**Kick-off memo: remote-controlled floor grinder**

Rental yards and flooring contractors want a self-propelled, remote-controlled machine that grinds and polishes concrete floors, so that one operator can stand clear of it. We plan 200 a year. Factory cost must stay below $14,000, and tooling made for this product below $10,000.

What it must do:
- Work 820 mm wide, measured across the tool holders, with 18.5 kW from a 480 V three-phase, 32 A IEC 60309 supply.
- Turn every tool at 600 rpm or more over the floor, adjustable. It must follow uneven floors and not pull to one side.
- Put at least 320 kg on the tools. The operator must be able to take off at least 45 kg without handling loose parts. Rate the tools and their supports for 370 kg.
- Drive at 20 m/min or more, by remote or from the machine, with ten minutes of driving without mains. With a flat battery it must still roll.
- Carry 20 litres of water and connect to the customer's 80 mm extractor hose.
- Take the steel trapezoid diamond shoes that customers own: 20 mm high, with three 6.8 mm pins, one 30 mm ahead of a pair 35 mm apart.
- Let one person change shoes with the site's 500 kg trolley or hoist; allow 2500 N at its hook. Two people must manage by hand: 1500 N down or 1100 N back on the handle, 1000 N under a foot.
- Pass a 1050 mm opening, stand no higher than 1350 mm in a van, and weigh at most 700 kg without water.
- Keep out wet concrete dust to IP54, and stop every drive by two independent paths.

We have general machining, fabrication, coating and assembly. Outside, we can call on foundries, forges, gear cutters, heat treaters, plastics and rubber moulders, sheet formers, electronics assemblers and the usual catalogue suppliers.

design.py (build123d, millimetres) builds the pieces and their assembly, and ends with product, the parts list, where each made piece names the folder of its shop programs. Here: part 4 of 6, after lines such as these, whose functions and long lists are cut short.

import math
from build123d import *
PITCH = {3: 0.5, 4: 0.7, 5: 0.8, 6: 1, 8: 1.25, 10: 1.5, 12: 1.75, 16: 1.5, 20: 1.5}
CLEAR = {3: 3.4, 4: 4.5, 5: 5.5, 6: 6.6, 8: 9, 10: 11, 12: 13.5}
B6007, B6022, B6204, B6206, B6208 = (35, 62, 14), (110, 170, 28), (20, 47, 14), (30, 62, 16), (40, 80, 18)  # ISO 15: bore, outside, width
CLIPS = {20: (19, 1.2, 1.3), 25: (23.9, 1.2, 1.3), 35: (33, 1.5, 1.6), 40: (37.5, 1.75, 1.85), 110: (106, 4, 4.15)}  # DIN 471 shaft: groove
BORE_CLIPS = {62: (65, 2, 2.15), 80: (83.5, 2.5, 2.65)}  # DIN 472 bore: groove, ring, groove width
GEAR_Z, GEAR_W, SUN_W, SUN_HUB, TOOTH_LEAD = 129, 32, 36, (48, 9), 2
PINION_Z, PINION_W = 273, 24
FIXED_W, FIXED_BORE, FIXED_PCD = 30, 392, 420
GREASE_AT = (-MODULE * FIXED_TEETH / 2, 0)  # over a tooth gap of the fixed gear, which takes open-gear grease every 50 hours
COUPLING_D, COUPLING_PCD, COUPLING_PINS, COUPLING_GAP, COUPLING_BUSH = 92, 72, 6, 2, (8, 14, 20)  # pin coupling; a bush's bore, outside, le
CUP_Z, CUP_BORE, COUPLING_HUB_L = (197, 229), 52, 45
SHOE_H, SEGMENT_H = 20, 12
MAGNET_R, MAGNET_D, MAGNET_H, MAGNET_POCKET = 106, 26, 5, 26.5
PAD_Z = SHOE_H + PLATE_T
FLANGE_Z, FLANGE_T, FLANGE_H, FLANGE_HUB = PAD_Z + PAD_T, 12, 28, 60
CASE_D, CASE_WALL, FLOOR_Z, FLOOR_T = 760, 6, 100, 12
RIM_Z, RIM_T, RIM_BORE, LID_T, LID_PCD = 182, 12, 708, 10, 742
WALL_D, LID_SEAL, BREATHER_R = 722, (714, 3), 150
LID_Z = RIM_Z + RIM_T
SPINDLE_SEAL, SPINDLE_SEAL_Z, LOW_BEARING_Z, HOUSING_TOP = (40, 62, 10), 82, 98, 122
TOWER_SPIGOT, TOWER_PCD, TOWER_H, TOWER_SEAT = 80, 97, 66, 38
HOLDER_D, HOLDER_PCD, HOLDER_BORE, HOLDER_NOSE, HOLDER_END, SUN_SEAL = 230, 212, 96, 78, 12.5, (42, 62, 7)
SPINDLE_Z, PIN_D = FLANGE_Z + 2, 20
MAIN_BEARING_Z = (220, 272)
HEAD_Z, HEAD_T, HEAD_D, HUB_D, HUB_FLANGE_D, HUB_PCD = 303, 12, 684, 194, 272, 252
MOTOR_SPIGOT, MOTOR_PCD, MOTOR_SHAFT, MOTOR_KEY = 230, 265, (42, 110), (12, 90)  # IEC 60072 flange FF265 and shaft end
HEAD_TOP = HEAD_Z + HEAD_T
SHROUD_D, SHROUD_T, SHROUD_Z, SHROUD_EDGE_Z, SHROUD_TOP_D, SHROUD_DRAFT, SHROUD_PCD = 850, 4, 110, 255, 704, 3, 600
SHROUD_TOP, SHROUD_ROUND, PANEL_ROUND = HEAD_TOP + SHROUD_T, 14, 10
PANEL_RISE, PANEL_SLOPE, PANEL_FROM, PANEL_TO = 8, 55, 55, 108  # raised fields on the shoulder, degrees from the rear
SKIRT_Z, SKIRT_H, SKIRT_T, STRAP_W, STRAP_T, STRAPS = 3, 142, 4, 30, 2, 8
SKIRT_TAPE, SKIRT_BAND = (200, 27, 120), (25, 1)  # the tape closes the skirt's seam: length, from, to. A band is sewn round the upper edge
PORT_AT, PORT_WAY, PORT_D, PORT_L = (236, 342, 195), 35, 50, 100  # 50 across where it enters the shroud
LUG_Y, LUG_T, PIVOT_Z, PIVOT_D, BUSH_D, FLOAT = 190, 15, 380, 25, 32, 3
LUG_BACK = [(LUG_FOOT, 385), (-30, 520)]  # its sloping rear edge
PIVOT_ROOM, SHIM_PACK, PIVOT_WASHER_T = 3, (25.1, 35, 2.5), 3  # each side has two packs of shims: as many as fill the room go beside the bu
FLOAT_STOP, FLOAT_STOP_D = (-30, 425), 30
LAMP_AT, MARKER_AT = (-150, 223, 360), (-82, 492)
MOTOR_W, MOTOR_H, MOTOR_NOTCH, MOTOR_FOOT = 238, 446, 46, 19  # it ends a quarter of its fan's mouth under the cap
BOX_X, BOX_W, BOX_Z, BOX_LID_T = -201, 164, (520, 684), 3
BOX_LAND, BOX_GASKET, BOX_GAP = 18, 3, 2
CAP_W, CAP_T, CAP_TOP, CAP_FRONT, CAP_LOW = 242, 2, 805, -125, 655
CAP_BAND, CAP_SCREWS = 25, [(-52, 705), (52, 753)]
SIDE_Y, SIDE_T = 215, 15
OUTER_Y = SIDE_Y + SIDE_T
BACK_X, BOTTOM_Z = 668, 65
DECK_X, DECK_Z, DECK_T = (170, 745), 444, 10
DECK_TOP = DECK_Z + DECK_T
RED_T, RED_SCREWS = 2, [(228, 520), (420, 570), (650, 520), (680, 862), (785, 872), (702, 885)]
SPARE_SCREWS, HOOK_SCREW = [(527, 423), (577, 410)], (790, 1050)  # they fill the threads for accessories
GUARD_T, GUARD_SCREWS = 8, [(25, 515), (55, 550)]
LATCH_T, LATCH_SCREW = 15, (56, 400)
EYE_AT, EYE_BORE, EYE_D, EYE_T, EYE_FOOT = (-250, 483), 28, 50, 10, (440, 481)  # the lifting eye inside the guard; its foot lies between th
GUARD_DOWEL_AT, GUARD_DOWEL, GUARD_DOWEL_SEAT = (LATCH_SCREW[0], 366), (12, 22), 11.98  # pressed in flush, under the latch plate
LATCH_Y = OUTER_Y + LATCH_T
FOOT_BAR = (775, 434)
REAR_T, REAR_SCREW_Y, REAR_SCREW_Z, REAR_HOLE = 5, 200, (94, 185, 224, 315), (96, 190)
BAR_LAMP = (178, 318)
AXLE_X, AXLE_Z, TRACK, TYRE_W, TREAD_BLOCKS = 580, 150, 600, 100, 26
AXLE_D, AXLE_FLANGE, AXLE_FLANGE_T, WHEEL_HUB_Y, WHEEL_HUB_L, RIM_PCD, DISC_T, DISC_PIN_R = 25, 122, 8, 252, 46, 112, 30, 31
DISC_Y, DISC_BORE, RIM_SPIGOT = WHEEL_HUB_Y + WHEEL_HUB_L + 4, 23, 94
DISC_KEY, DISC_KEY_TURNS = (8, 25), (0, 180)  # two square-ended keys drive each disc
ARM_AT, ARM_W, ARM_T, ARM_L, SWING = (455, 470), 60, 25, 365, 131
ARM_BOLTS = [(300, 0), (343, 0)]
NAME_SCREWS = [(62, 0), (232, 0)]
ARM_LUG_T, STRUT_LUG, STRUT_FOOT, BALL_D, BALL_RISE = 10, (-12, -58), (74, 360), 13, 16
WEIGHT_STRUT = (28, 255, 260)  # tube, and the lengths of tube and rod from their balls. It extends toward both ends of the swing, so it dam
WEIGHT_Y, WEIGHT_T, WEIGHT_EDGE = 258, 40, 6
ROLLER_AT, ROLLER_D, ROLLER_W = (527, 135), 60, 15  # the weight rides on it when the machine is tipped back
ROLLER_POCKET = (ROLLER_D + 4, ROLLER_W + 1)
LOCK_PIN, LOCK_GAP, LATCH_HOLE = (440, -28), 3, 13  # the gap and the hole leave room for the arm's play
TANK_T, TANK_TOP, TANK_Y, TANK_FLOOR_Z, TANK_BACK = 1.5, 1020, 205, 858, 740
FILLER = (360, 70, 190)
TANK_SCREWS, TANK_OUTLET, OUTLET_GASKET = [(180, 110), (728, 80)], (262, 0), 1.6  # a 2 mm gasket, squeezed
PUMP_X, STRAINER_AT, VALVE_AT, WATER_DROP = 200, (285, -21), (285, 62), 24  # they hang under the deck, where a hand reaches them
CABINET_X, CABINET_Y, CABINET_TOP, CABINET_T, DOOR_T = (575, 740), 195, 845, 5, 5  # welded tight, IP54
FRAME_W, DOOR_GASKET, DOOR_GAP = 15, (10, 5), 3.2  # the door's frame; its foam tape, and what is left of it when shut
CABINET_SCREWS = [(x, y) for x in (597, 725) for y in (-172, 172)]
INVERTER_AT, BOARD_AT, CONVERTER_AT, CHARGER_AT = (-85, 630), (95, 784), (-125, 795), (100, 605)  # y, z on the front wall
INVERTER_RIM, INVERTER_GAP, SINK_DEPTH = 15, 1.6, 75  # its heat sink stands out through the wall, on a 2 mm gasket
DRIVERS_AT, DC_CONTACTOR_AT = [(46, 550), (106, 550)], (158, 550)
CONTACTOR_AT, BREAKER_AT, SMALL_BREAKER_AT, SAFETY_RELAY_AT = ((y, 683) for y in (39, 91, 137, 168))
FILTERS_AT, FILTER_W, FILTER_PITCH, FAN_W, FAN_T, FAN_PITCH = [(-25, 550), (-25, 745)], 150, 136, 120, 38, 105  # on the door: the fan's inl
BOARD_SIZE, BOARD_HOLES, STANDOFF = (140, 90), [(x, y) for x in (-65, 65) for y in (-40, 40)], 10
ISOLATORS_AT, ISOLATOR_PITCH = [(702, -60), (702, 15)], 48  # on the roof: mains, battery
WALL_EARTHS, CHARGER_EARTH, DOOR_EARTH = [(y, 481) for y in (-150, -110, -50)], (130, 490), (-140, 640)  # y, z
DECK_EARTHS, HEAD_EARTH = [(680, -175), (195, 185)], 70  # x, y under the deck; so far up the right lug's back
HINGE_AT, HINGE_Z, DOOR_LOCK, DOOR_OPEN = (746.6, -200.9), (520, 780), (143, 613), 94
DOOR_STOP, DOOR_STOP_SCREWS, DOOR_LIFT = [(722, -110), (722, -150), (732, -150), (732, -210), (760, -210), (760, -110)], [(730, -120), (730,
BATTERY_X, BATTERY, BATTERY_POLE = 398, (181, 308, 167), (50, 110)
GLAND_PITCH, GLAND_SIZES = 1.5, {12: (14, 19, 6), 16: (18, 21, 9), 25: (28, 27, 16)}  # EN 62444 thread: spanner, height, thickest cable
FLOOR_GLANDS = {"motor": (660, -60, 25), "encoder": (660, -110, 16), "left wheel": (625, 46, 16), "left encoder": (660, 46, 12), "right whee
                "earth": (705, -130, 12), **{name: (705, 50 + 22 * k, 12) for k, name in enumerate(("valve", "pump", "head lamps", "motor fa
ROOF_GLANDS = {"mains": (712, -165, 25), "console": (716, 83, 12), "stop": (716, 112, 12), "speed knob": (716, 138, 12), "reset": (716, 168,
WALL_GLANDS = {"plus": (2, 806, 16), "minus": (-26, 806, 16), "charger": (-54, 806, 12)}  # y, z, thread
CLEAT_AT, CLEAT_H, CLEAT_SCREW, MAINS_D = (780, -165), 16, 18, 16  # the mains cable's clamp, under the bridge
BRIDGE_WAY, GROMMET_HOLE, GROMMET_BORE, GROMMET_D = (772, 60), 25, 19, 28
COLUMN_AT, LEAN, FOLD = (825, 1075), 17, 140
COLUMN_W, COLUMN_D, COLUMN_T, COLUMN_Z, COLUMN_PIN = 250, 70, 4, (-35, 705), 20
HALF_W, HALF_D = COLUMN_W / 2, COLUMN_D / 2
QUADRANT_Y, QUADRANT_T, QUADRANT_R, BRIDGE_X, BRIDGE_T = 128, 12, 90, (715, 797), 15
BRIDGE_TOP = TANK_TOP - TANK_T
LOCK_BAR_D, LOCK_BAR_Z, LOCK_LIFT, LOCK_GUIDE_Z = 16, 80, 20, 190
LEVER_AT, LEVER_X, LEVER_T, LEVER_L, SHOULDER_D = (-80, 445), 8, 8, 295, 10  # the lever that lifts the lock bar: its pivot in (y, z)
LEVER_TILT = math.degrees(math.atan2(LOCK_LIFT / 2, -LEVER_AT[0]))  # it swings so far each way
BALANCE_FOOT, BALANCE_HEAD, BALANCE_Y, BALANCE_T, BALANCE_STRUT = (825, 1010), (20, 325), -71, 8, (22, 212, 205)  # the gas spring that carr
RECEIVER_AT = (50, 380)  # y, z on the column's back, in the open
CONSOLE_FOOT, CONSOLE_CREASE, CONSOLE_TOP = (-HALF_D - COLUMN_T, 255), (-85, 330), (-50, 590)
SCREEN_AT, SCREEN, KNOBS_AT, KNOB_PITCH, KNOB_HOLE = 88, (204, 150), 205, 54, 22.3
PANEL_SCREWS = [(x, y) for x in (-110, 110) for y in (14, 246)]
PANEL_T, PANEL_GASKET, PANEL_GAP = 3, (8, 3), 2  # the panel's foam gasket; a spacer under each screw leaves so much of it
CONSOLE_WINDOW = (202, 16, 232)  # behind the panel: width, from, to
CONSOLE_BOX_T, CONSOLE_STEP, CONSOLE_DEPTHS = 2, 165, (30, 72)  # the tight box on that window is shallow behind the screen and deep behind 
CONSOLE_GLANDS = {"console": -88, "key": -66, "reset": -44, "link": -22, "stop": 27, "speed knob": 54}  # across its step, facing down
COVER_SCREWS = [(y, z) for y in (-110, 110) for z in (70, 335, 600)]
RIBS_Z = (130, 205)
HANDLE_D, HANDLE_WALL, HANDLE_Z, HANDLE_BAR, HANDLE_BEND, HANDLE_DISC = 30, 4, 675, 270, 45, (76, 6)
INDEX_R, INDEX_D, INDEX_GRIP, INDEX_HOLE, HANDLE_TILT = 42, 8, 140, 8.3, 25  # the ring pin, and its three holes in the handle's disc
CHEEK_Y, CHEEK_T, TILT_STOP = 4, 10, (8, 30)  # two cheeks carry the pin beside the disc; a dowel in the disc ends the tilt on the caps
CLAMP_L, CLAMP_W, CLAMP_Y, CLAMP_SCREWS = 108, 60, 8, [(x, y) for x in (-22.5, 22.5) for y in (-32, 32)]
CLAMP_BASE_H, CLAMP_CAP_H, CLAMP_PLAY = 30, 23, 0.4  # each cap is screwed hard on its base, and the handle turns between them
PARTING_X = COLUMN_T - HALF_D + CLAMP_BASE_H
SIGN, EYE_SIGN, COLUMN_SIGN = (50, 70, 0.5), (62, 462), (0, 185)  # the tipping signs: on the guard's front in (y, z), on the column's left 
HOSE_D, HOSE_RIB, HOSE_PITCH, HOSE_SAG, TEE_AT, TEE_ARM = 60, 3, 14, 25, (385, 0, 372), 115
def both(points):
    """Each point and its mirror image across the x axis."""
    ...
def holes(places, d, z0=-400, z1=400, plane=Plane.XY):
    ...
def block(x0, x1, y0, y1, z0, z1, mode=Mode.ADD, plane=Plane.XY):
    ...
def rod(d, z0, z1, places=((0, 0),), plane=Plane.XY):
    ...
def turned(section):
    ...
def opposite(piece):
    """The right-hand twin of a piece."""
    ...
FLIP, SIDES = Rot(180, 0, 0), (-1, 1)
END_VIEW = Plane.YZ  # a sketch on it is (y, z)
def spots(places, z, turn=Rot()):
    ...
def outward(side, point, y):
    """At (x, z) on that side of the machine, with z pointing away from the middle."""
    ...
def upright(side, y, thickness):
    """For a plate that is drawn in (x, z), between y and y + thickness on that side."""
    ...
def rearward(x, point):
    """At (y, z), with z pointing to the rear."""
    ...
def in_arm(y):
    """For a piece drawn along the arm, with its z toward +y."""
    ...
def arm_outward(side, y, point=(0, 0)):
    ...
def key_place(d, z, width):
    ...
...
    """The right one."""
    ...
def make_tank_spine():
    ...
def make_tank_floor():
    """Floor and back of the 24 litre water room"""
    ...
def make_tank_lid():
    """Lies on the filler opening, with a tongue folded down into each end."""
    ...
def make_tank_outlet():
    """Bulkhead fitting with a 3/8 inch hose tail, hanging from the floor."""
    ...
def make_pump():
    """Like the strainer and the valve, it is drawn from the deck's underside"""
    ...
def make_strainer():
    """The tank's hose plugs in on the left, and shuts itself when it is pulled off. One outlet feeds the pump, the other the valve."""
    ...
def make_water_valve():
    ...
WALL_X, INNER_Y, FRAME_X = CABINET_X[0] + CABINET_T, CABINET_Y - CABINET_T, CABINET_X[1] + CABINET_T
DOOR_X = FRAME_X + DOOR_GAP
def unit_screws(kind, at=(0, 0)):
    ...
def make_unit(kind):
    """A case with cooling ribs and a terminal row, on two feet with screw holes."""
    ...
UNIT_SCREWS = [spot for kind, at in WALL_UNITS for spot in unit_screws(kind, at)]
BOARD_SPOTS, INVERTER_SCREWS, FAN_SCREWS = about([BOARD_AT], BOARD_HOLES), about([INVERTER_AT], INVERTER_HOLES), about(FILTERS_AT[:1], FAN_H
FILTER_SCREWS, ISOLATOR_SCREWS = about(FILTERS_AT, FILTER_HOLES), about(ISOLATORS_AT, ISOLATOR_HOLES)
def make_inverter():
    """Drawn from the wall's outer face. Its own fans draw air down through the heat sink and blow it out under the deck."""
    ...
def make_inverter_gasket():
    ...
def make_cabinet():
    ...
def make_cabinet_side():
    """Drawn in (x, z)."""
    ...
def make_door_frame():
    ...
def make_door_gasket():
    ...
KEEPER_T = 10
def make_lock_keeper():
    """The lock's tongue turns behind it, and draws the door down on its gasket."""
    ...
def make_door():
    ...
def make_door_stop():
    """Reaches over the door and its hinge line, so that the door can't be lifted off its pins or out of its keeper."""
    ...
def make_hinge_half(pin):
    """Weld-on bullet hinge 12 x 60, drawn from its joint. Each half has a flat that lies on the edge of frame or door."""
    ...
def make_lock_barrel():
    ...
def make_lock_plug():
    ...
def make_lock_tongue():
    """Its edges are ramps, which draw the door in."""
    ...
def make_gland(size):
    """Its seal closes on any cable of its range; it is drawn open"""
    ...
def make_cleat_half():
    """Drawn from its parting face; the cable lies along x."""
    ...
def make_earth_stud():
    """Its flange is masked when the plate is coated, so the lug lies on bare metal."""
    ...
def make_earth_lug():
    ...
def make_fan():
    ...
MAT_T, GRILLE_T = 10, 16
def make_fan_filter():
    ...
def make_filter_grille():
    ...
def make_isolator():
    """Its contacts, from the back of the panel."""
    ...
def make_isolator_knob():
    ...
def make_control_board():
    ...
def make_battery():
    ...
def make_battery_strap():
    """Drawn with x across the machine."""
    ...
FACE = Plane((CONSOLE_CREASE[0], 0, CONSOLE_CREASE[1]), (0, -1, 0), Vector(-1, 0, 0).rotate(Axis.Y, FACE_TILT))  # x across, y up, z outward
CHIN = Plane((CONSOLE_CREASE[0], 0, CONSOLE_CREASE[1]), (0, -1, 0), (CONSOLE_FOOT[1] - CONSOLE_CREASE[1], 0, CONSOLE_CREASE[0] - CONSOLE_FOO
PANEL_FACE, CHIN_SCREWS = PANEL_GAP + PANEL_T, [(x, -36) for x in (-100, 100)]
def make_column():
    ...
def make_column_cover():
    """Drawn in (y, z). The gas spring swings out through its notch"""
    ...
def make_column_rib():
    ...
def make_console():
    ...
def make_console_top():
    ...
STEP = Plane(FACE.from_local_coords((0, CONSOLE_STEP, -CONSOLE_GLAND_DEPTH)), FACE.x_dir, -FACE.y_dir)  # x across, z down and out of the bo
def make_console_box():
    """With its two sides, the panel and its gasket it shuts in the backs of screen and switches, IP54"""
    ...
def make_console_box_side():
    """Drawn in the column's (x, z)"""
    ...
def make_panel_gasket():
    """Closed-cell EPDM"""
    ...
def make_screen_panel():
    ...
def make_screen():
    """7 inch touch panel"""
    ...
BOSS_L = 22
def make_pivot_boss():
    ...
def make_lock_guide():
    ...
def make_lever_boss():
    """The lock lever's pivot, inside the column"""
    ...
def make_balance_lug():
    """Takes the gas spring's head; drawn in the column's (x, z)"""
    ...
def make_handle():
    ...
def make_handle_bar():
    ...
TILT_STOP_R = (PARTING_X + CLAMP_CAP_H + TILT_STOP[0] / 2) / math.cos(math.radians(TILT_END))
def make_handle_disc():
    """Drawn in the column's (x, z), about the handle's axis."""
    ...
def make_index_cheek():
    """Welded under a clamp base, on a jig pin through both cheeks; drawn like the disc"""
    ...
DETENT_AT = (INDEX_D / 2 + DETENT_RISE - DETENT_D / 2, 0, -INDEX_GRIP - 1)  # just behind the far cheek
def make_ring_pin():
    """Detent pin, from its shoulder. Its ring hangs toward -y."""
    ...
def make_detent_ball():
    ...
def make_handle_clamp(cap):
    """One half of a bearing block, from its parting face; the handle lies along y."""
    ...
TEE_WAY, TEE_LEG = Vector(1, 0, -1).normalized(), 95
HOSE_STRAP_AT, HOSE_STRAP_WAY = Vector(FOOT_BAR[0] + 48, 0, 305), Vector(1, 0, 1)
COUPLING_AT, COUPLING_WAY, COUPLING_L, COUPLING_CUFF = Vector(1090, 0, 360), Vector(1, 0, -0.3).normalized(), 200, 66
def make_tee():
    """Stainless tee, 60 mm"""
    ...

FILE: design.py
def make_hose_strap():
    """Webbing loop that hangs the outlet hose from the foot bar; drawn from the hose's middle."""
    x, top = FOOT_BAR[0] + 20 - HOSE_STRAP_AT.X, FOOT_BAR[1] + 12 - HOSE_STRAP_AT.Z
    loop = Plane((0, 0, 0), z_dir=HOSE_STRAP_WAY)
    with BuildPart() as strap:
        block(x, x + 2, -15, 15, 15, top)
        rod(HOSE_D + 17, -14, 14, plane=loop)
        holes([(0, 0)], HOSE_D + 13, -60, 60, loop)
        holes([(0, top - 12)], CLEAR[4], plane=END_VIEW)
    return strap.part


# ---------------------------------------------------------------- Assembly

def copies(piece, places):
    return [place * piece for place in places]


def each(name, count, group=0):
    """The names of count copies; group picks the next set of as many."""
    return [f"{name}-{group * count + k + 1}" for k in range(count)]


def bought(name, material, finish, grams=None, **more):
    return {"bought": name, "material": material, "finish": finish, **({"grams": grams} if grams else {}), **more}


def male(d, z0, z1, pitch=None):
    return {"male": True, "d": d, "pitch": pitch or PITCH[d], "from": [0, 0, z0], "to": [0, 0, z1]}


def female(d, start, end, pitch=None):
    return {"male": False, "d": d, "pitch": pitch or PITCH[d], "from": list(start), "to": list(end)}


def put(names, way=None, travel=60, **more):
    return {"put": [names] if isinstance(names, str) else list(names), **({"from": list(way), "travel": travel} if way else {}), **more}


def group(name, *steps):
    return {"group": name, "steps": list(steps)}


def joined(how, first, second):
    """Pairs off two lists of copies; a single name goes with all of the other list."""
    first, second = ([names] if isinstance(names, str) else names for names in (first, second))
    count = max(len(first), len(second))
    return [[first[k * len(first) // count], second[k * len(second) // count], how] for k in range(count)]


def way_of(place, local=(0, 0, 1)):
    return [round(v, 5) for v in (place * Pos(*local)).position - place.position]


if __name__ == "__main__":
    idlers = [Pos(*spot, GEAR_Z) * Rot(0, 0, turn) for spot, turn in zip(IDLER_SPOTS, IDLER_TURNS)]
    raised = [a for a in STRAP_ANGLES if PANEL_FROM < min(a, 360 - a) < PANEL_TO]
    wheel_motors = [Pos(MOTOR_X, s * MOTOR_Y, WHEEL_MOTOR_Z) for s in SIDES]
    axle_ends = [outward(s, AXLE_AT, y) * turn for s in SIDES for y, turn in ((REDUCER_Y, FLIP), (DISC_Y + DISC_T, Rot()))]
    clamps = [COLUMN * Plane((PARTING_X, s * (CLAMP_Y + CLAMP_L / 2), HANDLE_Z), (0, 0, 1), (1, 0, 0)).location for s in SIDES]
    panel, lever = COLUMN * FACE.location * Pos(0, 0, PANEL_FACE), COLUMN * rearward(LEVER_X + 1, LEVER_AT) * Rot(0, 0, -LEVER_TILT)
    ring_pin = COLUMN * outward(-1, (0, HANDLE_Z - INDEX_R), HALF_W)
    detent = ring_pin * Pos(*DETENT_AT) * Rot(0, -90, 0)
    console_screws = [COLUMN * plane.location * p for plane, at in ((FACE, PANEL_SCREWS), (CHIN, CHIN_SCREWS)) for p in spots(at, 0)]
    clip_screws = [clip * Pos(*p) for clip in CLIPS_AT for p in both([(0, CLIP_SCREW_Y)])]
    lug_low, lug_high = (Vector(x, LUG_Y + LUG_T / 2, z) for x, z in LUG_BACK)
    lug_back = Plane(lug_low, lug_high - lug_low, (lug_high - lug_low).cross(Vector(0, -1, 0)))
    earths = {"mains": rearward(WALL_X, WALL_EARTHS[0]), "bonds": rearward(WALL_X, WALL_EARTHS[1]) * Rot(0, 0, 180), "inverter": rearward(WALL_X, WALL_EARTHS[2]) * Rot(0, 0, 180),
              "charger": rearward(CABINET_X[0], CHARGER_EARTH) * FLIP, "door": rearward(DOOR_X, DOOR_EARTH) * FLIP, "deck": Pos(*DECK_EARTHS[0], DECK_Z) * FLIP * Rot(0, 0, 180),
              "strap": Pos(*DECK_EARTHS[1], DECK_Z) * FLIP, "head": lug_back.location * Pos(HEAD_EARTH, 0)}
    door_face, cleat = DOOR_X + DOOR_T, Pos(*CLEAT_AT, BRIDGE_TOP - BRIDGE_T - CLEAT_H)
    glands = [*((size, "floor", Pos(x, y, DECK_TOP) * FLIP) for x, y, size in FLOOR_GLANDS.values()), *((size, "roof", Pos(x, y, CABINET_TOP)) for x, y, size in ROOF_GLANDS.values()),
              *((size, "wall", rearward(CABINET_X[0], (y, z)) * FLIP) for y, z, size in WALL_GLANDS.values()), *((12, "console", COLUMN * STEP.location * Pos(x, 0)) for x in CONSOLE_GLANDS.values())]
    gland_places = {size: [place for thread, _, place in glands if thread == size] for size in GLAND_SIZES}
    column_pins = [outward(s, COLUMN_AT, QUADRANT_Y + QUADRANT_T) * FLIP for s in SIDES]
    port_ends, coupling = [port.location * Pos(0, 0, PORT_L - PORT_IN) for port in PORTS], Plane(COUPLING_AT, (0, 1, 0), COUPLING_WAY).location
    hose_clips = [*(outward(s, (TEE_AT[0], TEE_AT[2]), TEE_ARM - 22) * Rot(0, 0, 180) for s in SIDES), Plane(Vector(TEE_AT) + TEE_WAY * (TEE_LEG - 22), (0, 1, 0), TEE_WAY).location]

    assembly = Compound(children=[
        Pos(0, 0, FLOOR_Z) * make_case_floor(),  # Case floor-1
        Pos(0, 0, FLOOR_Z + FLOOR_T) * make_case_wall(),  # Case wall-1
        Pos(0, 0, RIM_Z) * make_case_rim(),  # Case rim-1
        Pos(0, 0, LID_Z) * make_case_lid(),  # Case lid-1
        *copies(make_dowel(8, 30), spots(LID_DOWELS, RIM_Z)),  # Lid dowel
        *copies(make_cap_screw(8, 25), spots(LID_SCREWS, LID_Z + LID_T)),  # Lid screw
        Pos(0, 0, LID_Z - LID_GROOVE[2] / 2) * make_o_ring(*LID_SEAL),  # Lid O-ring-1
        Pos(*BREATHER_AT, LID_Z + LID_T) * make_breather(),  # Breather-1
        *copies(make_washer(16.2, 20, 1.5), spots(PLUG_SPOTS, FLOOR_Z, FLIP)),  # Plug ring
        *copies(make_oil_plug(), spots(PLUG_SPOTS, FLOOR_Z - 1.5, FLIP)),  # Oil plug
        *copies(make_spindle_housing(), spots(SPINDLE_SPOTS, HOUSING_Z)),  # Spindle housing
        *copies(make_washer(8.2, 12, 1), spots(HOUSING_SCREWS, FLOOR_Z + FLOOR_T)),  # Screw ring
        *copies(make_cap_screw(8, 25), spots(HOUSING_SCREWS, FLOOR_Z + FLOOR_T + 1)),  # Housing screw
        *copies(make_o_ring(91, 2.5), spots(SPINDLE_SPOTS, FLOOR_Z + SEAL_AT + SEAL_MIDDLE)),  # Housing O-ring
        *copies(make_inner_ring(*B6208), spots(SPINDLE_SPOTS, LOW_BEARING_Z)),  # Lower bearing inner
        *copies(make_outer_ring(*B6208), spots(SPINDLE_SPOTS, LOW_BEARING_Z)),  # Lower bearing outer
        *copies(make_shaft_clip(40), [s * Pos(0, 0, LOW_BEARING_Z - CLIPS[40][1]) for s in SPINDLES]),  # Bearing circlip
        *copies(make_bore_clip(B6208[1]), spots(SPINDLE_SPOTS, LOW_BEARING_Z + B6208[2])),  # Bore circlip
        *copies(make_seal(*SPINDLE_SEAL), spots(SPINDLE_SPOTS, SPINDLE_SEAL_Z)),  # Spindle seal
        *copies(make_long_spindle(), [s * Pos(0, 0, SPINDLE_Z) for s in SPINDLES[:2]]),  # Long spindle
        *copies(make_short_spindle(), [s * Pos(0, 0, SPINDLE_Z) for s in SPINDLES[2:]]),  # Short spindle
        *copies(make_key(8, 20), [s * Pos(0, 0, SPINDLE_Z) * key_place(*SPINDLE_KEYS[0][:3]) for s in SPINDLES]),  # Flange key
        *copies(make_key(12, 28), [s * Pos(0, 0, SPINDLE_Z) * key_place(*SPINDLE_KEYS[1][:3]) for s in SPINDLES]),  # Gear key
        *copies(make_key(8, 20), [s * Pos(0, 0, SPINDLE_Z) * key_place(*SPINDLE_KEYS[2][:3]) for s in SPINDLES[:2]]),  # Pinion key
        *copies(make_gear(*SPINDLE_GEAR), [s * Pos(0, 0, GEAR_Z) for s in SPINDLES]),  # Spindle gear
        *copies(make_shaft_clip(40), [s * Pos(0, 0, GEAR_Z + GEAR_W) for s in SPINDLES]),  # Gear circlip
        *copies(make_tower(), spots(SPINDLE_SPOTS, LID_Z)),  # Tower
        *copies(make_o_ring(76, 2.5), spots(SPINDLE_SPOTS, LID_Z + SEAL_AT + SEAL_MIDDLE)),  # Spigot O-ring
        *copies(make_cap_screw(8, 20), spots(TOWER_SCREWS, LID_Z + TOWER_FLANGE)),  # Tower screw
        *copies(make_inner_ring(*B6206), spots(SPINDLE_SPOTS, LID_Z + TOWER_SEAT)),  # Upper bearing inner
        *copies(make_outer_ring(*B6206), spots(SPINDLE_SPOTS, LID_Z + TOWER_SEAT)),  # Upper bearing outer
        *copies(make_seal(30, 47, 7), spots(SPINDLE_SPOTS[:2], LID_Z + TOWER_H - 1, FLIP)),  # Tower seal
        *copies(turned([(43, 0), (47, 0, 0.6), (47, 7), (0, 7), (0, 5), (43, 5)]), spots(SPINDLE_SPOTS[2:], LID_Z + TOWER_H - 8)),  # Tower plug
        *copies(make_gear(*DRUM_PINION), [s * Pos(0, 0, PINION_Z) for s in SPINDLES[:2]]),  # Drum pinion
        *copies(make_shaft_clip(25), [s * Pos(0, 0, PINION_Z + PINION_W) for s in SPINDLES[:2]]),  # Pinion circlip
        *copies(make_idler_pin(), spots(IDLER_SPOTS, FLOOR_Z)),  # Idler pin
        *copies(make_idler_sleeve(), spots(IDLER_SPOTS, GEAR_Z + GEAR_W)),  # Idler sleeve
        *copies(make_idler_spacer(), spots(IDLER_SPOTS, GEAR_Z + B6204[2])),  # Idler spacer
        *copies(make_o_ring(17.5, 1.5), spots(IDLER_SPOTS, LID_Z + SEAL_AT + 1)),  # Pin O-ring
        *copies(make_gear(*BIG_IDLER), idlers[:2]),  # Big idler
        *copies(make_gear(*SMALL_IDLER), idlers[2:]),  # Small idler
        *copies(make_inner_ring(*B6204), [Pos(*spot, GEAR_Z + z) for spot in IDLER_SPOTS for z in (0, GEAR_W - B6204[2])]),  # Idler bearing inner
        *copies(make_outer_ring(*B6204), [Pos(*spot, GEAR_Z + z) for spot in IDLER_SPOTS for z in (0, GEAR_W - B6204[2])]),  # Idler bearing outer
        Pos(0, 0, LID_Z) * make_holder(),  # Holder-1
        *copies(make_cap_screw(8, 20), spots(HOLDER_SCREWS, LID_Z + TOWER_FLANGE)),  # Holder screw
        Pos(0, 0, LID_Z + SEAL_AT + SEAL_MIDDLE) * make_o_ring(106, 2.5),  # Holder O-ring-1
        Pos(0, 0, SUN_SEAL_Z + SUN_SEAL[2]) * FLIP * make_seal(*SUN_SEAL),  # Motor seal-1
        Pos(0, 0, SUN_BEARING_Z) * make_inner_ring(*B6007),  # Sun bearing inner-1
        Pos(0, 0, SUN_BEARING_Z) * make_outer_ring(*B6007),  # Sun bearing outer-1
        Pos(0, 0, SUN_BEARING_Z - BORE_CLIPS[B6007[1]][1]) * make_bore_clip(B6007[1]),  # Nose circlip-1
        *copies(make_inner_ring(*B6022), [Pos(0, 0, z) for z in MAIN_BEARING_Z]),  # Main bearing inner
        *copies(make_outer_ring(*B6022), [Pos(0, 0, z) for z in MAIN_BEARING_Z]),  # Main bearing outer
        Pos(0, 0, MAIN_BEARING_Z[0] + B6022[2]) * make_main_spacer(),  # Main spacer-1
        Pos(0, 0, LID_Z + HOLDER_TOP) * make_shaft_clip(B6022[0]),  # Holder circlip-1
        Pos(0, 0, CENTRE_CAP_Z) * make_centre_cap(),  # Centre cap-1
        Pos(0, 0, FLOOR_Z + SEAL_AT + SEAL_MIDDLE) * make_o_ring(80, 2.5),  # Cap O-ring-1
        *copies(make_cap_screw(6, 16), spots(CENTRE_SCREWS, FLOOR_Z - 4, FLIP)),  # Centre screw
        Pos(0, 0, TIP_BEARING_Z) * make_inner_ring(*B6206),  # Tip bearing inner-1
        Pos(0, 0, TIP_BEARING_Z) * make_outer_ring(*B6206),  # Tip bearing outer-1
        *copies(make_tool_flange(), [s * Pos(0, 0, FLANGE_Z) for s in SPINDLES]),  # Tool flange
        *copies(make_washer(10.5, 40, 4), [s * Pos(0, 0, FLANGE_Z - 4) for s in SPINDLES]),  # Spindle washer
        *copies(make_cap_screw(10, 25), [s * Pos(0, 0, FLANGE_Z - 4) * FLIP for s in SPINDLES]),  # Spindle screw
        *copies(make_damping_pad(), [s * Pos(0, 0, PAD_Z) for s in SPINDLES]),  # Damping pad
        *copies(make_pad_bush(), [s * p for s in SPINDLES for p in spots(FLANGE_BOLTS + PLATE_BOLTS, PAD_Z)]),  # Pad bush
        *copies(make_flange_bolt(), [s * p for s in SPINDLES for p in spots(FLANGE_BOLTS, PAD_Z, FLIP)]),  # Flange bolt
        *copies(make_flange_bolt(), [s * p for s in SPINDLES for p in spots(PLATE_BOLTS, FLANGE_Z)]),  # Plate bolt
        *copies(make_tool_plate(), [s * Pos(0, 0, SHOE_H) for s in SPINDLES]),  # Tool plate
        *copies(make_magnet(), [s * p for s in SPINDLES for p in spots(MAGNET_SPOTS, SHOE_H, FLIP)]),  # Magnet
        *copies(make_sunk_screw(5, 12), [s * p for s in SPINDLES for p in spots(MAGNET_SPOTS, SHOE_H, FLIP)]),  # Magnet screw
        *copies(make_shoe(), [s * Rot(0, 0, 120 * k) * Pos(MAGNET_R, 0, 0) for s in SPINDLES for k in range(3)]),  # Diamond shoe
        Pos(0, 0, HEAD_Z) * make_head_plate(),  # Head plate-1
        Pos(0, 0, DUST_RING_Z) * make_dust_ring(),  # Dust ring-1
        Pos(0, 0, LID_Z + LID_T) * make_v_ring(),  # V-ring-1
        Pos(*GREASE_AT, HEAD_TOP) * make_grease_nipple(),  # Grease nipple-1
        *copies(make_head_lug(), [upright(s, LUG_Y, LUG_T) for s in SIDES]),  # Head lug
        *copies(make_pivot_bush(), [outward(s, (0, PIVOT_Z), LUG_Y) for s in SIDES]),  # Pivot bush
        Pos(0, 0, HUB_Z) * make_main_hub(),  # Main hub-1
        *copies(make_cap_screw(10, 25), spots(HUB_SCREWS, HEAD_Z - HUB_FLANGE, FLIP)),  # Hub screw
        Pos(0, 0, HEAD_Z - FIXED_W) * Rot(0, 0, FIXED_TURN) * make_fixed_gear(),  # Fixed gear-1
        *copies(make_cap_screw(8, 40), spots(FIXED_SCREWS, HEAD_Z - FIXED_W, FLIP)),  # Fixed gear screw
        *copies(make_dowel(8, 30), spots(FIXED_DOWELS, HEAD_TOP - 30)),  # Fixed gear dowel
        Pos() * make_shroud(),  # Shroud-1
        *copies(make_washer(8.4, 24, 2), spots(SHROUD_SCREWS, SHROUD_TOP)),  # Shroud washer
        *copies(make_button_screw(8, 16), spots(SHROUD_SCREWS, SHROUD_TOP + 2)),  # Shroud screw
        *copies(make_dust_port(), [port.location * Pos(0, 0, -PORT_IN) for port in PORTS]),  # Dust port
        Pos(0, 0, SKIRT_Z) * Rot(0, 0, 180) * make_skirt(),  # Skirt-1
        Rot(0, 0, 180) * make_skirt_tape(),  # Skirt tape-1
        Pos(0, 0, SKIRT_Z + SKIRT_H - SKIRT_BAND[0]) * make_skirt_band(),  # Skirt band-1
        *copies(make_skirt_strap(0), [Rot(0, 0, a) for a in STRAP_ANGLES if a not in raised]),  # Skirt strap
        *copies(make_skirt_strap(PANEL_RISE), [Rot(0, 0, a) for a in raised]),  # Long skirt strap
        *copies(make_strap_clip(), [c * Pos(0, 0, CLIP_RISE) for c in CLIPS_AT]),  # Strap clip
        *copies(make_insert(), [p * Pos(0, 0, CLIP_RISE - 2.15) for p in clip_screws]),  # Clip insert
        *copies(make_washer(4.3, 9, 2), [p * Pos(0, 0, CLIP_RISE - 2) for p in clip_screws]),  # Clip spacer
        *copies(make_button_screw(4, 10), [p * Pos(0, 0, CLIP_RISE + 2) for p in clip_screws]),  # Clip screw

        NOZZLE * make_nozzle(),  # Mist nozzle-1
        NOZZLE * Pos(0, 0, -SHROUD_T - 6) * make_nut(12, 18, 6),  # Nozzle nut-1
        WET_ELBOW * make_wet_elbow(),  # Wet elbow-1
        WET_ELBOW * Pos(0, 0, -SHROUD_T - 6.15) * make_nut(12, 18, 6),  # Elbow nut-1
        *copies(make_spot_lamp(), [Pos(LAMP_AT[0], s * LAMP_AT[1], SHROUD_TOP) for s in SIDES]),  # Spot lamp
        *copies(make_lamp_lens(), [Pos(LAMP_AT[0] - 28, s * LAMP_AT[1], LAMP_AT[2]) * Rot(0, -90, 0) for s in SIDES]),  # Lamp lens
        *copies(make_button_screw(8, 16), spots(LAMP_SCREWS, SHROUD_TOP + 3)),  # Lamp screw
        *copies(make_marker_lamp(), [Pos(MARKER_AT[0], s * LUG_Y, MARKER_AT[1]) * Rot(0, -18, 0) * Rot(90 * s, 0, 0) for s in SIDES]),  # Marker lamp
        Pos(0, 0, HEAD_TOP) * make_motor_housing(),  # Motor housing-1
        Pos(0, 0, HEAD_TOP) * make_motor_stator(),  # Motor stator-1
        Pos(0, 0, HEAD_TOP) * make_motor_rotor(),  # Motor rotor-1
        Pos(0, 0, HEAD_TOP + ENCODER_Z) * make_motor_encoder(),  # Motor encoder-1
        Pos(0, 0, HEAD_TOP + MOTOR_FAN_Z) * make_motor_fan(),  # Motor fan-1
        Pos(0, 0, HEAD_TOP + MOTOR_H) * make_fan_grille(),  # Fan grille-1
        *copies(make_cap_screw(12, 30), spots(MOTOR_BOLTS, HEAD_TOP + MOTOR_FOOT)),  # Motor bolt
        Pos(0, 0, HEAD_TOP) * key_place(*MOTOR_KEY_SEAT[:3]) * make_key(*MOTOR_KEY),  # Motor key-1
        Pos(0, 0, COUPLING_Z) * make_coupling_hub(),  # Coupling hub-1
        rearward(MOTOR_SHAFT[0] / 2 + 3 + 20, (0, COUPLING_Z + SET_SCREW_Z)) * make_set_screw(8, 20),  # Coupling screw-1
        *copies(make_dowel(COUPLING_BUSH[0], 2 * COUPLING_BUSH[2]), spots(COUPLING_SPOTS, COUPLING_Z - COUPLING_BUSH[2])),  # Coupling pin
        *copies(make_washer(*COUPLING_BUSH), spots(COUPLING_SPOTS, CUP_Z[1] - COUPLING_BUSH[2])),  # Coupling bush
        Pos() * make_sun_shaft(),  # Sun shaft-1
        key_place(*SUN_KEY[:3]) * make_key(*SUN_KEY[2:]),  # Sun key-1
        Pos(0, 0, SHAFT_SUN) * make_gear(*SUN_GEAR),  # Sun gear-1
        Pos(0, 0, SHAFT_SUN - CLIPS[35][1]) * make_shaft_clip(35),  # Sun circlip-1
        rearward(BOX_X - (BOX_GAP + BOX_GASKET) / 2, (0, 0)) * make_box_gasket(),  # Box gasket-1
        rearward(BOX_X - BOX_GAP - BOX_LID_T, (0, 0)) * make_box_lid(),  # Box lid-1
        *copies(make_button_screw(5, 16), [rearward(BOX_X - BOX_GAP - BOX_LID_T, p) * FLIP for p in BOX_SCREWS]),  # Box screw
        Pos() * make_motor_cap(),  # Motor cap-1
        *copies(make_cap_screw(6, 12), [outward(s, p, CAP_W / 2) for s in SIDES for p in CAP_SCREWS]),  # Cap screw
        *copies(make_side_plate(), [upright(s, SIDE_Y, SIDE_T) for s in SIDES]),  # Side plate
        Pos(0, 0, DECK_Z) * make_deck(),  # Deck-1
        Pos(0, 0, BRIDGE_TOP - BRIDGE_T) * make_bridge(),  # Bridge-1
        *copies(make_quadrant(), [Pos(COLUMN_AT[0], 0, COLUMN_AT[1]) * upright(s, QUADRANT_Y, QUADRANT_T) for s in SIDES]),  # Quadrant
        upright(-1, -BALANCE_Y, BALANCE_T) * make_balance_bracket(),  # Balance bracket-1
        Pos() * make_drive_guard(),  # Drive guard-1
        *copies(make_rear_strip(), [rearward(BACK_X - REAR_STRIP[1], (s * REAR_SCREW_Y, 0)) for s in SIDES]),  # Rear strip
        outward(-1, FOOT_BAR, -SIDE_Y) * make_foot_bar(),  # Foot bar-1
        *copies(make_arm_rest(), [Plane((REST_X + 25 * (s < 0), s * OUTER_Y, ARM_AT[1] - ARM_W / 2), (0, s, 0), (s, 0, 0)).location for s in SIDES]),  # Arm rest
        *copies(make_tee_hanger(), [upright(s, 42, 6) for s in SIDES]),  # Tee hanger
        Pos(*TEE_AT) * make_tee(),  # Dust tee-1
        *copies(make_red_panel(), [upright(s, SIDE_Y - RED_T, RED_T) for s in SIDES]),  # Red panel
        *copies(make_clinch_nut(), [outward(s, p, SIDE_Y - RED_T) * FLIP for s in SIDES for p in RED_SCREWS]),  # Panel nut
        *copies(make_button_screw(6, 22), [outward(s, p, OUTER_Y) for s in SIDES for p in RED_SCREWS]),  # Panel screw
        *copies(make_button_screw(6, 12), [outward(s, p, OUTER_Y) for s in SIDES for p in SPARE_SCREWS]),  # Spare screw
        outward(-1, HOOK_SCREW, OUTER_Y) * make_cap_screw(10, 16),  # Hook screw-1
        *copies(make_latch_block(), [outward(s, TOP_LOCK, OUTER_Y) for s in SIDES]),  # Latch block
        *copies(make_button_screw(8, 30), [outward(s, p, SIDE_Y - RED_T) * FLIP for s in SIDES for p in BLOCK_SCREWS]),  # Block screw
        outward(-1, (0, 0), OUTER_Y) * make_latch_plate(),  # Left latch plate-1
        outward(1, (0, 0), OUTER_Y) * opposite(make_latch_plate()),  # Right latch plate-1
        *copies(make_sunk_screw(10, 30), [outward(s, LATCH_SCREW, LATCH_Y) for s in SIDES]),  # Latch screw
        *copies(make_float_stop(), [outward(s, FLOAT_STOP, SIDE_Y) for s in SIDES]),  # Float stop
        *copies(make_sunk_screw(12, 40), [outward(s, FLOAT_STOP, LATCH_Y) for s in SIDES]),  # Float screw
        *copies(make_pivot_pin(), [outward(s, (0, PIVOT_Z), OUTER_Y + 8) * FLIP for s in SIDES]),  # Pivot pin
        *copies(make_washer(*SHIM_PACK), [outward(s, (0, PIVOT_Z), y) for s in SIDES for y in (SIDE_Y - SHIM_PACK[2], OUTER_Y - PIVOT_GRIP + PIVOT_WASHER_T)]),  # Pivot shims
        *copies(make_washer(25.5, 44, PIVOT_WASHER_T), [outward(s, (0, PIVOT_Z), OUTER_Y - PIVOT_GRIP) for s in SIDES]),  # Pivot washer
        *copies(make_shaft_clip(25), [outward(s, (0, PIVOT_Z), OUTER_Y - PIVOT_GRIP) * FLIP for s in SIDES]),  # Pivot circlip
        Pos() * make_guard(),  # Guard-1
        upright(1, -EYE_T / 2, EYE_T) * make_lifting_eye(),  # Lifting eye-1
        *copies(make_tipping_sign(), [rearward(GUARD_FRONT[0], EYE_SIGN) * FLIP, COLUMN * outward(-1, COLUMN_SIGN, HALF_W)]),  # Tipping sign
        *copies(make_dowel(*GUARD_DOWEL), [outward(s, GUARD_DOWEL_AT, OUTER_Y) * FLIP for s in SIDES]),  # Guard dowel
        *copies(make_button_screw(8, 25), [outward(s, p, OUTER_Y) for s in SIDES for p in GUARD_SCREWS]),  # Guard screw
        rearward(BACK_X, (0, 0)) * make_rear_plate(),  # Rear plate-1
        *copies(make_cap_screw(6, 12), [rearward(BACK_X + REAR_T, p) for p in REAR_SCREWS]),  # Rear screw
        rearward(BACK_X + REAR_T, (0, BAR_LAMP[1])) * make_bar_lamp(),  # Bar lamp-1
        rearward(BACK_X + REAR_T, (0, BAR_LAMP[1])) * make_bar_lens(),  # Bar lens-1
        *copies(make_button_screw(5, 8), [rearward(BACK_X + REAR_T + 3, p) for p in BAR_LAMP_SCREWS]),  # Bar lamp screw
        *copies(make_reducer_case(), [Pos(AXLE_X, s * MOTOR_Y, AXLE_Z) for s in SIDES]),  # Reducer case
        *copies(make_reducer_worm(), wheel_motors),  # Reducer worm
        *copies(make_reducer_output(), [outward(s, AXLE_AT, REDUCER_Y) for s in SIDES]),  # Reducer output
        *copies(make_wheel_motor(), wheel_motors),  # Wheel motor
        *copies(make_wheel_rotor(), wheel_motors),  # Wheel rotor
        *copies(make_key(6, 25), [m * key_place(*ROTOR_KEY[:3]) for m in wheel_motors]),  # Rotor key
        *copies(make_cap_screw(6, 20), [m * p for m in wheel_motors for p in spots(WHEEL_MOTOR_SCREWS, 10)]),  # Wheel motor screw
        *copies(make_axle_flange(), [outward(s, AXLE_AT, OUTER_Y) for s in SIDES]),  # Axle flange
        *copies(make_sunk_screw(8, 35), [outward(s, p, OUTER_Y + AXLE_FLANGE_T) for s in SIDES for p in REDUCER_SCREWS]),  # Reducer screw
        *copies(make_axle(), [outward(s, AXLE_AT, REDUCER_Y + 1) for s in SIDES]),  # Axle
        *copies(make_key(8, 70), [outward(s, AXLE_AT, REDUCER_Y + 1) * key_place(*AXLE_KEYS[0][:3]) for s in SIDES]),  # Axle key
        *copies(make_square_key(*DISC_KEY), [outward(s, AXLE_AT, REDUCER_Y + 1) * Rot(0, 0, turn) * key_place(*AXLE_KEYS[1][:3]) for s in SIDES for turn in DISC_KEY_TURNS]),  # Disc key
        *copies(make_washer(8.4, 34, 4), axle_ends),  # Axle washer
        *copies(make_cap_screw(8, 20), [end * Pos(0, 0, 4) for end in axle_ends]),  # Axle screw
        *copies(make_wheel_hub(), [outward(s, AXLE_AT, WHEEL_HUB_Y) for s in SIDES]),  # Wheel hub
        *copies(make_hub_bush(), [outward(s, AXLE_AT, y) * turn for s in SIDES for y, turn in ((WHEEL_HUB_Y, FLIP), (WHEEL_HUB_Y + WHEEL_HUB_L, Rot()))]),  # Hub bush
        *copies(make_drive_disc(), [outward(s, AXLE_AT, DISC_Y) for s in SIDES]),  # Drive disc
        *copies(make_plunger_body(), [outward(s, AXLE_AT, DISC_Y + DISC_T) * Pos(-DISC_PIN_R, 0) for s in SIDES]),  # Hub plunger
        *copies(make_plunger_pin(), [outward(s, AXLE_AT, DISC_Y + DISC_T) * Pos(-DISC_PIN_R, 0) for s in SIDES]),  # Hub pin
        *copies(make_wheel_rim(), [outward(s, AXLE_AT, TRACK / 2) for s in SIDES]),  # Wheel rim
        *copies(make_tyre(), [outward(s, AXLE_AT, TRACK / 2) for s in SIDES]),  # Tyre
        *copies(make_cap_screw(8, 16), [outward(s, AXLE_AT, RIM_Y + 4) * Pos(*p) for s in SIDES for p in RIM_SCREWS]),  # Rim screw
        *copies(make_arm_pin(), [outward(s, ARM_AT, SIDE_Y) for s in SIDES]),  # Arm pin
        *copies(make_washer(8.4, 45, 4), [outward(s, ARM_AT, SIDE_Y + ARM_PIN_L) for s in SIDES]),  # Arm washer
        *copies(make_cap_screw(8, 16), [outward(s, ARM_AT, SIDE_Y + ARM_PIN_L + 4) for s in SIDES]),  # Arm screw
        *copies(make_arm_stop(), [outward(s, ARM_STOP, OUTER_Y) for s in SIDES]),  # Arm stop
        *copies(make_cap_screw(10, 30), [outward(s, ARM_STOP, OUTER_Y + 14) for s in SIDES]),  # Stop screw
        *copies(make_arm(), [in_arm(-ARM_Y - ARM_T), in_arm(ARM_Y)]),  # Arm
        *copies(make_arm_lug(), [in_arm(-ARM_Y), in_arm(ARM_Y - ARM_LUG_T)]),  # Arm lug
        *copies(make_arm_bush(), [arm_outward(s, OUTER_Y + 0.2) for s in SIDES]),  # Arm bush
        *copies(make_name_plate(), [in_arm(-ARM_Y - ARM_T - 1.5), in_arm(ARM_Y + ARM_T)]),  # Name plate
        *copies(make_button_screw(6, 10), [arm_outward(s, ARM_Y + ARM_T + 1.5, p) for s in SIDES for p in NAME_SCREWS]),  # Name screw
        arm_outward(-1, WEIGHT_Y) * opposite(make_weight()),  # Left weight-1
        arm_outward(1, WEIGHT_Y) * make_weight(),  # Right weight-1
        *copies(make_cap_screw(12, 30), [arm_outward(s, WEIGHT_Y + BOLT_SEAT, p) for s in SIDES for p in ARM_BOLTS]),  # Weight bolt
        *copies(make_plunger_body(), [arm_outward(s, WEIGHT_Y + WEIGHT_FLOOR, LOCK_PIN) for s in SIDES]),  # Weight plunger
        *copies(make_plunger_pin(), [arm_outward(s, WEIGHT_Y + WEIGHT_FLOOR, LOCK_PIN) for s in SIDES]),  # Weight pin
        *copies(make_roller(), [arm_outward(s, WEIGHT_Y + (ROLLER_POCKET[1] - ROLLER_W) / 2, ROLLER_AT) for s in SIDES]),  # Weight roller
        *copies(make_shoulder_screw(ROLLER_POCKET[1]), [arm_outward(s, WEIGHT_Y + ROLLER_POCKET[1], ROLLER_AT) * FLIP for s in SIDES]),  # Roller screw
        *copies(make_ball_stud(), [strut_place(s) for s in SIDES]),  # Strut foot
        *copies(make_strut_tube(WEIGHT_STRUT), [strut_place(s) for s in SIDES]),  # Strut tube
        *copies(make_strut_rod(WEIGHT_STRUT), [strut_place(s, STRUT_L) for s in SIDES]),  # Strut rod
        *copies(make_ball_stud(), [strut_place(s, STRUT_L) for s in SIDES]),  # Strut head
        Pos() * make_tank_spine(),  # Tank spine-1
        Pos() * opposite(make_tank_side()),  # Left tank side-1
        Pos() * make_tank_side(),  # Right tank side-1
        Pos() * make_tank_floor(),  # Tank floor-1
        Pos(FILLER[0], 0, TANK_TOP) * make_tank_lid(),  # Tank lid-1
        *copies(make_button_screw(6, 10), spots(both(TANK_SCREWS[:1]), DECK_TOP + TANK_T) + spots(both(TANK_SCREWS[1:]), TANK_TOP)),  # Tank screw
        Pos(*TANK_OUTLET, TANK_FLOOR_Z - 1 - OUTLET_GASKET / 2) * make_washer(16, 26, 2),  # Outlet gasket-1
        Pos(*TANK_OUTLET, TANK_FLOOR_Z - OUTLET_GASKET) * make_tank_outlet(),  # Tank outlet-1
        Pos(*TANK_OUTLET, TANK_FLOOR_Z + TANK_T) * make_nut(16, 24, 8),  # Outlet nut-1
        Pos(PUMP_X, 0, DECK_Z) * make_pump(),  # Mist pump-1
        Pos(*STRAINER_AT, DECK_Z) * make_strainer(),  # Strainer-1
        Pos(*VALVE_AT, DECK_Z) * make_water_valve(),  # Water valve-1
        *copies(make_button_screw(6, 10), spots(PUMP_SCREWS + WATER_SCREWS, DECK_Z - 3, FLIP)),  # Pump screw
        Pos(BATTERY_X, 0, DECK_TOP) * make_battery(),  # Battery-1
        *copies(make_battery_stop(), spots(BATTERY_STOPS_AT, DECK_TOP)),  # Battery stop
        *copies(make_cap_screw(5, 20), spots(BATTERY_STOP_SCREWS, DECK_Z, FLIP)),  # Battery stop screw
        Pos(BATTERY_X, 0, DECK_TOP) * Rot(0, 0, 90) * make_battery_strap(),  # Battery strap-1
        *copies(make_button_screw(6, 10), spots(STRAP_SCREWS, DECK_TOP + 2)),  # Strap screw
        Pos() * make_cabinet(),  # Cabinet-1
        *copies(make_cabinet_side(), [upright(s, INNER_Y, CABINET_T) for s in SIDES]),  # Cabinet side
        rearward(CABINET_X[1], (0, 0)) * make_door_frame(),  # Door frame-1
        rearward(CABINET_X[1] - KEEPER_T, (0, 0)) * make_lock_keeper(),  # Lock keeper-1
        *copies(make_cap_screw(5, 16), spots(CABINET_SCREWS, DECK_Z, FLIP)),  # Cabinet screw
        rearward(DOOR_X, (0, 0)) * make_door(),  # Door-1
        rearward(DOOR_X - (DOOR_GAP + DOOR_GASKET[1]) / 2, (0, 0)) * make_door_gasket(),  # Door gasket-1
        *copies(make_hinge_half(pin=True), [Pos(*HINGE_AT, z) for z in HINGE_Z]),  # Hinge pin
        *copies(make_hinge_half(pin=False), [Pos(*HINGE_AT, z) for z in HINGE_Z]),  # Hinge socket
        Pos(0, 0, CABINET_TOP) * make_door_stop(),  # Door stop-1
        *copies(make_button_screw(5, 10), spots(DOOR_STOP_SCREWS, CABINET_TOP + CABINET_T)),  # Door stop screw
        rearward(door_face, DOOR_LOCK) * make_lock_barrel(),  # Lock barrel-1
        rearward(door_face, DOOR_LOCK) * make_lock_plug(),  # Lock plug-1
        rearward(door_face, DOOR_LOCK) * make_lock_tongue(),  # Lock tongue-1
        rearward(door_face - 26.2, DOOR_LOCK) * make_washer(4.3, 12, 1),  # Tongue washer-1
        rearward(door_face - 26.2, DOOR_LOCK) * FLIP * make_button_screw(4, 8),  # Tongue screw-1
        rearward(DOOR_X - 3, DOOR_LOCK) * make_nut(19, 22, 3),  # Lock nut-1
        rearward(DOOR_X, FILTERS_AT[0]) * FLIP * make_fan(),  # Cabinet fan-1
        *copies(make_cap_screw(4, 45), [rearward(DOOR_X - FAN_T, p) * FLIP for p in FAN_SCREWS]),  # Fan screw
        *copies(make_fan_filter(), [rearward(door_face, p) for p in FILTERS_AT]),  # Fan filter
        *copies(make_filter_grille(), [rearward(door_face, p) for p in FILTERS_AT]),  # Filter grille
        *copies(make_button_screw(4, 22), [rearward(door_face + GRILLE_T, p) for p in FILTER_SCREWS]),  # Grille screw
        rearward(CABINET_X[0], INVERTER_AT) * make_inverter(),  # Inverter-1
        rearward(CABINET_X[0] - INVERTER_GAP / 2, INVERTER_AT) * make_inverter_gasket(),  # Inverter gasket-1
        *copies(make_button_screw(5, 10), [rearward(CABINET_X[0] - INVERTER_GAP - 3, p) * FLIP for p in INVERTER_SCREWS]),  # Inverter screw
        rearward(WALL_X, CONTACTOR_AT) * make_unit("contactor"),  # Contactor-1
        rearward(WALL_X, BREAKER_AT) * make_unit("breaker"),  # Breaker-1
        rearward(WALL_X, SMALL_BREAKER_AT) * make_unit("small breaker"),  # Small breaker-1
        rearward(WALL_X, SAFETY_RELAY_AT) * make_unit("safety relay"),  # Safety relay-1
        rearward(WALL_X, DC_CONTACTOR_AT) * make_unit("dc contactor"),  # Battery contactor-1
        *copies(make_unit("driver"), [rearward(WALL_X, p) for p in DRIVERS_AT]),  # Wheel driver
        rearward(WALL_X, CONVERTER_AT) * make_unit("converter"),  # Converter-1
        *copies(make_button_screw(5, 8), [rearward(WALL_X + 3, p) for p in UNIT_SCREWS]),  # Unit screw
        rearward(CABINET_X[0], CHARGER_AT) * Rot(0, 180, 0) * make_unit("charger"),  # Charger-1
        *copies(make_button_screw(5, 8), [rearward(CABINET_X[0] - 3, p) * FLIP for p in unit_screws("charger", CHARGER_AT)]),  # Charger screw
        *copies(make_standoff(), [rearward(WALL_X, p) for p in BOARD_SPOTS]),  # Standoff
        rearward(WALL_X + STANDOFF, BOARD_AT) * make_control_board(),  # Control board-1
        *copies(make_cap_screw(3, 6), [rearward(WALL_X + STANDOFF + 1.6, p) for p in BOARD_SPOTS]),  # Board screw
        *copies(make_gland(12), gland_places[12]),  # Small gland
        *copies(make_gland(16), gland_places[16]),  # Gland
        *copies(make_gland(25), gland_places[25]),  # Mains gland
        *copies(make_cleat_half(), [cleat, cleat * FLIP]),  # Cable cleat
        *copies(make_cap_screw(8, 45), [cleat * FLIP * p for p in spots(both([(0, CLEAT_SCREW)]), CLEAT_H)]),  # Cleat screw
        *copies(make_earth_stud(), earths.values()),  # Earth stud
        *copies(make_earth_lug(), [place * Pos(0, 0, 2) for place in earths.values()]),  # Earth lug
        *copies(make_washer(6.4, 11, 0.7), [place * Pos(0, 0, 3) for place in earths.values()]),  # Earth washer
        *copies(make_nut(6, 10, 5.2), [place * Pos(0, 0, 3.7) for place in earths.values()]),  # Earth nut

        Pos(*BRIDGE_WAY, BRIDGE_TOP - BRIDGE_T) * make_grommet(BRIDGE_T),  # Bridge grommet-1
        Pos(*ISOLATORS_AT[0], CABINET_TOP - CABINET_T) * make_isolator(),  # Isolator-1
        Pos(*ISOLATORS_AT[0], CABINET_TOP) * make_isolator_knob(),  # Isolator knob-1
        Pos(*ISOLATORS_AT[1], CABINET_TOP - CABINET_T) * make_isolator(),  # Battery switch-1
        Pos(*ISOLATORS_AT[1], CABINET_TOP) * make_isolator_knob(),  # Battery switch knob-1
        *copies(make_button_screw(4, 20), spots(ISOLATOR_SCREWS, CABINET_TOP + 6)),  # Isolator screw
        COLUMN * make_column(),  # Column-1
        *copies(make_pivot_boss(), [outward(s, COLUMN_AT, HALF_W - COLUMN_T - BOSS_L) for s in SIDES]),  # Pivot boss
        *copies(make_column_rib(), [COLUMN * rearward(-HALF_D - 5, (0, z)) for z in RIBS_Z]),  # Column rib
        COLUMN * make_console(),  # Console-1
        COLUMN * Pos(0, 0, CONSOLE_TOP[1] - COLUMN_T) * make_console_top(),  # Console top-1
        COLUMN * make_console_box(),  # Console box-1
        *copies(make_console_box_side(), [COLUMN * upright(s, CONSOLE_WINDOW[0] / 2, CONSOLE_BOX_T) for s in SIDES]),  # Console box side
        *copies(make_nut(12, 15, 3), [place * Pos(0, 0, -CONSOLE_BOX_T) * FLIP for _, where, place in glands if where == "console"]),  # Gland nut
        COLUMN * Pos(0, 0, LOCK_GUIDE_Z) * make_lock_guide(),  # Lock guide-1
        COLUMN * rearward(COLUMN_T - HALF_D, LEVER_AT) * make_lever_boss(),  # Lever boss-1
        COLUMN * upright(-1, -BALANCE_Y, BALANCE_T) * make_balance_lug(),  # Balance lug-1
        *copies(make_handle_clamp(cap=False), clamps),  # Clamp base
        *copies(make_index_cheek(), [COLUMN * Pos(0, 0, HANDLE_Z) * upright(s, CHEEK_Y, CHEEK_T) for s in SIDES]),  # Index cheek
        *copies(make_handle_clamp(cap=True), [clamp * FLIP for clamp in clamps]),  # Clamp cap
        *copies(make_cap_screw(8, 35), [clamp * p for clamp in clamps for p in spots(CLAMP_SCREWS, CLAMP_CAP_H)]),  # Clamp screw
        COLUMN * Pos(0, 0, HANDLE_Z) * make_handle(),  # Handle-1
        COLUMN * outward(-1, (0, HANDLE_Z), -HANDLE_BAR / 2) * make_handle_bar(),  # Handle bar-1
        COLUMN * outward(-1, (0, HANDLE_Z), -HANDLE_DISC[1] / 2) * make_handle_disc(),  # Handle disc-1
        COLUMN * outward(-1, (TILT_STOP_R, HANDLE_Z), -TILT_STOP[1] / 2) * make_dowel(*TILT_STOP),  # Tilt stop-1
        ring_pin * make_ring_pin(),  # Ring pin-1
        detent * make_detent_ball(),  # Detent ball-1
        COLUMN * rearward(HALF_D, (0, 0)) * make_column_cover(),  # Column cover-1
        *copies(make_button_screw(4, 6), [COLUMN * rearward(HALF_D + 2, p) for p in COVER_SCREWS]),  # Cover screw
        COLUMN * rearward(HALF_D + 2, RECEIVER_AT) * make_unit("receiver"),  # Radio receiver-1
        *copies(make_button_screw(5, 12), [COLUMN * rearward(HALF_D + 5, p) for p in unit_screws("receiver", RECEIVER_AT)]),  # Receiver screw
        *copies(make_nut(5, 8, 4.7), [COLUMN * rearward(HALF_D, p) * FLIP for p in unit_screws("receiver", RECEIVER_AT)]),  # Receiver nut
        COLUMN * make_screen_panel(),  # Screen panel-1
        COLUMN * FACE.location * Pos(0, 0, (PANEL_GAP - PANEL_GASKET[1]) / 2) * make_panel_gasket(),  # Panel gasket-1
        *copies(make_washer(4.3, 9, PANEL_GAP), console_screws),  # Panel spacer
        *copies(make_button_screw(4, 10), [place * Pos(0, 0, PANEL_FACE) for place in console_screws]),  # Console screw
        panel * Pos(0, SCREEN_AT) * make_screen(),  # Screen-1
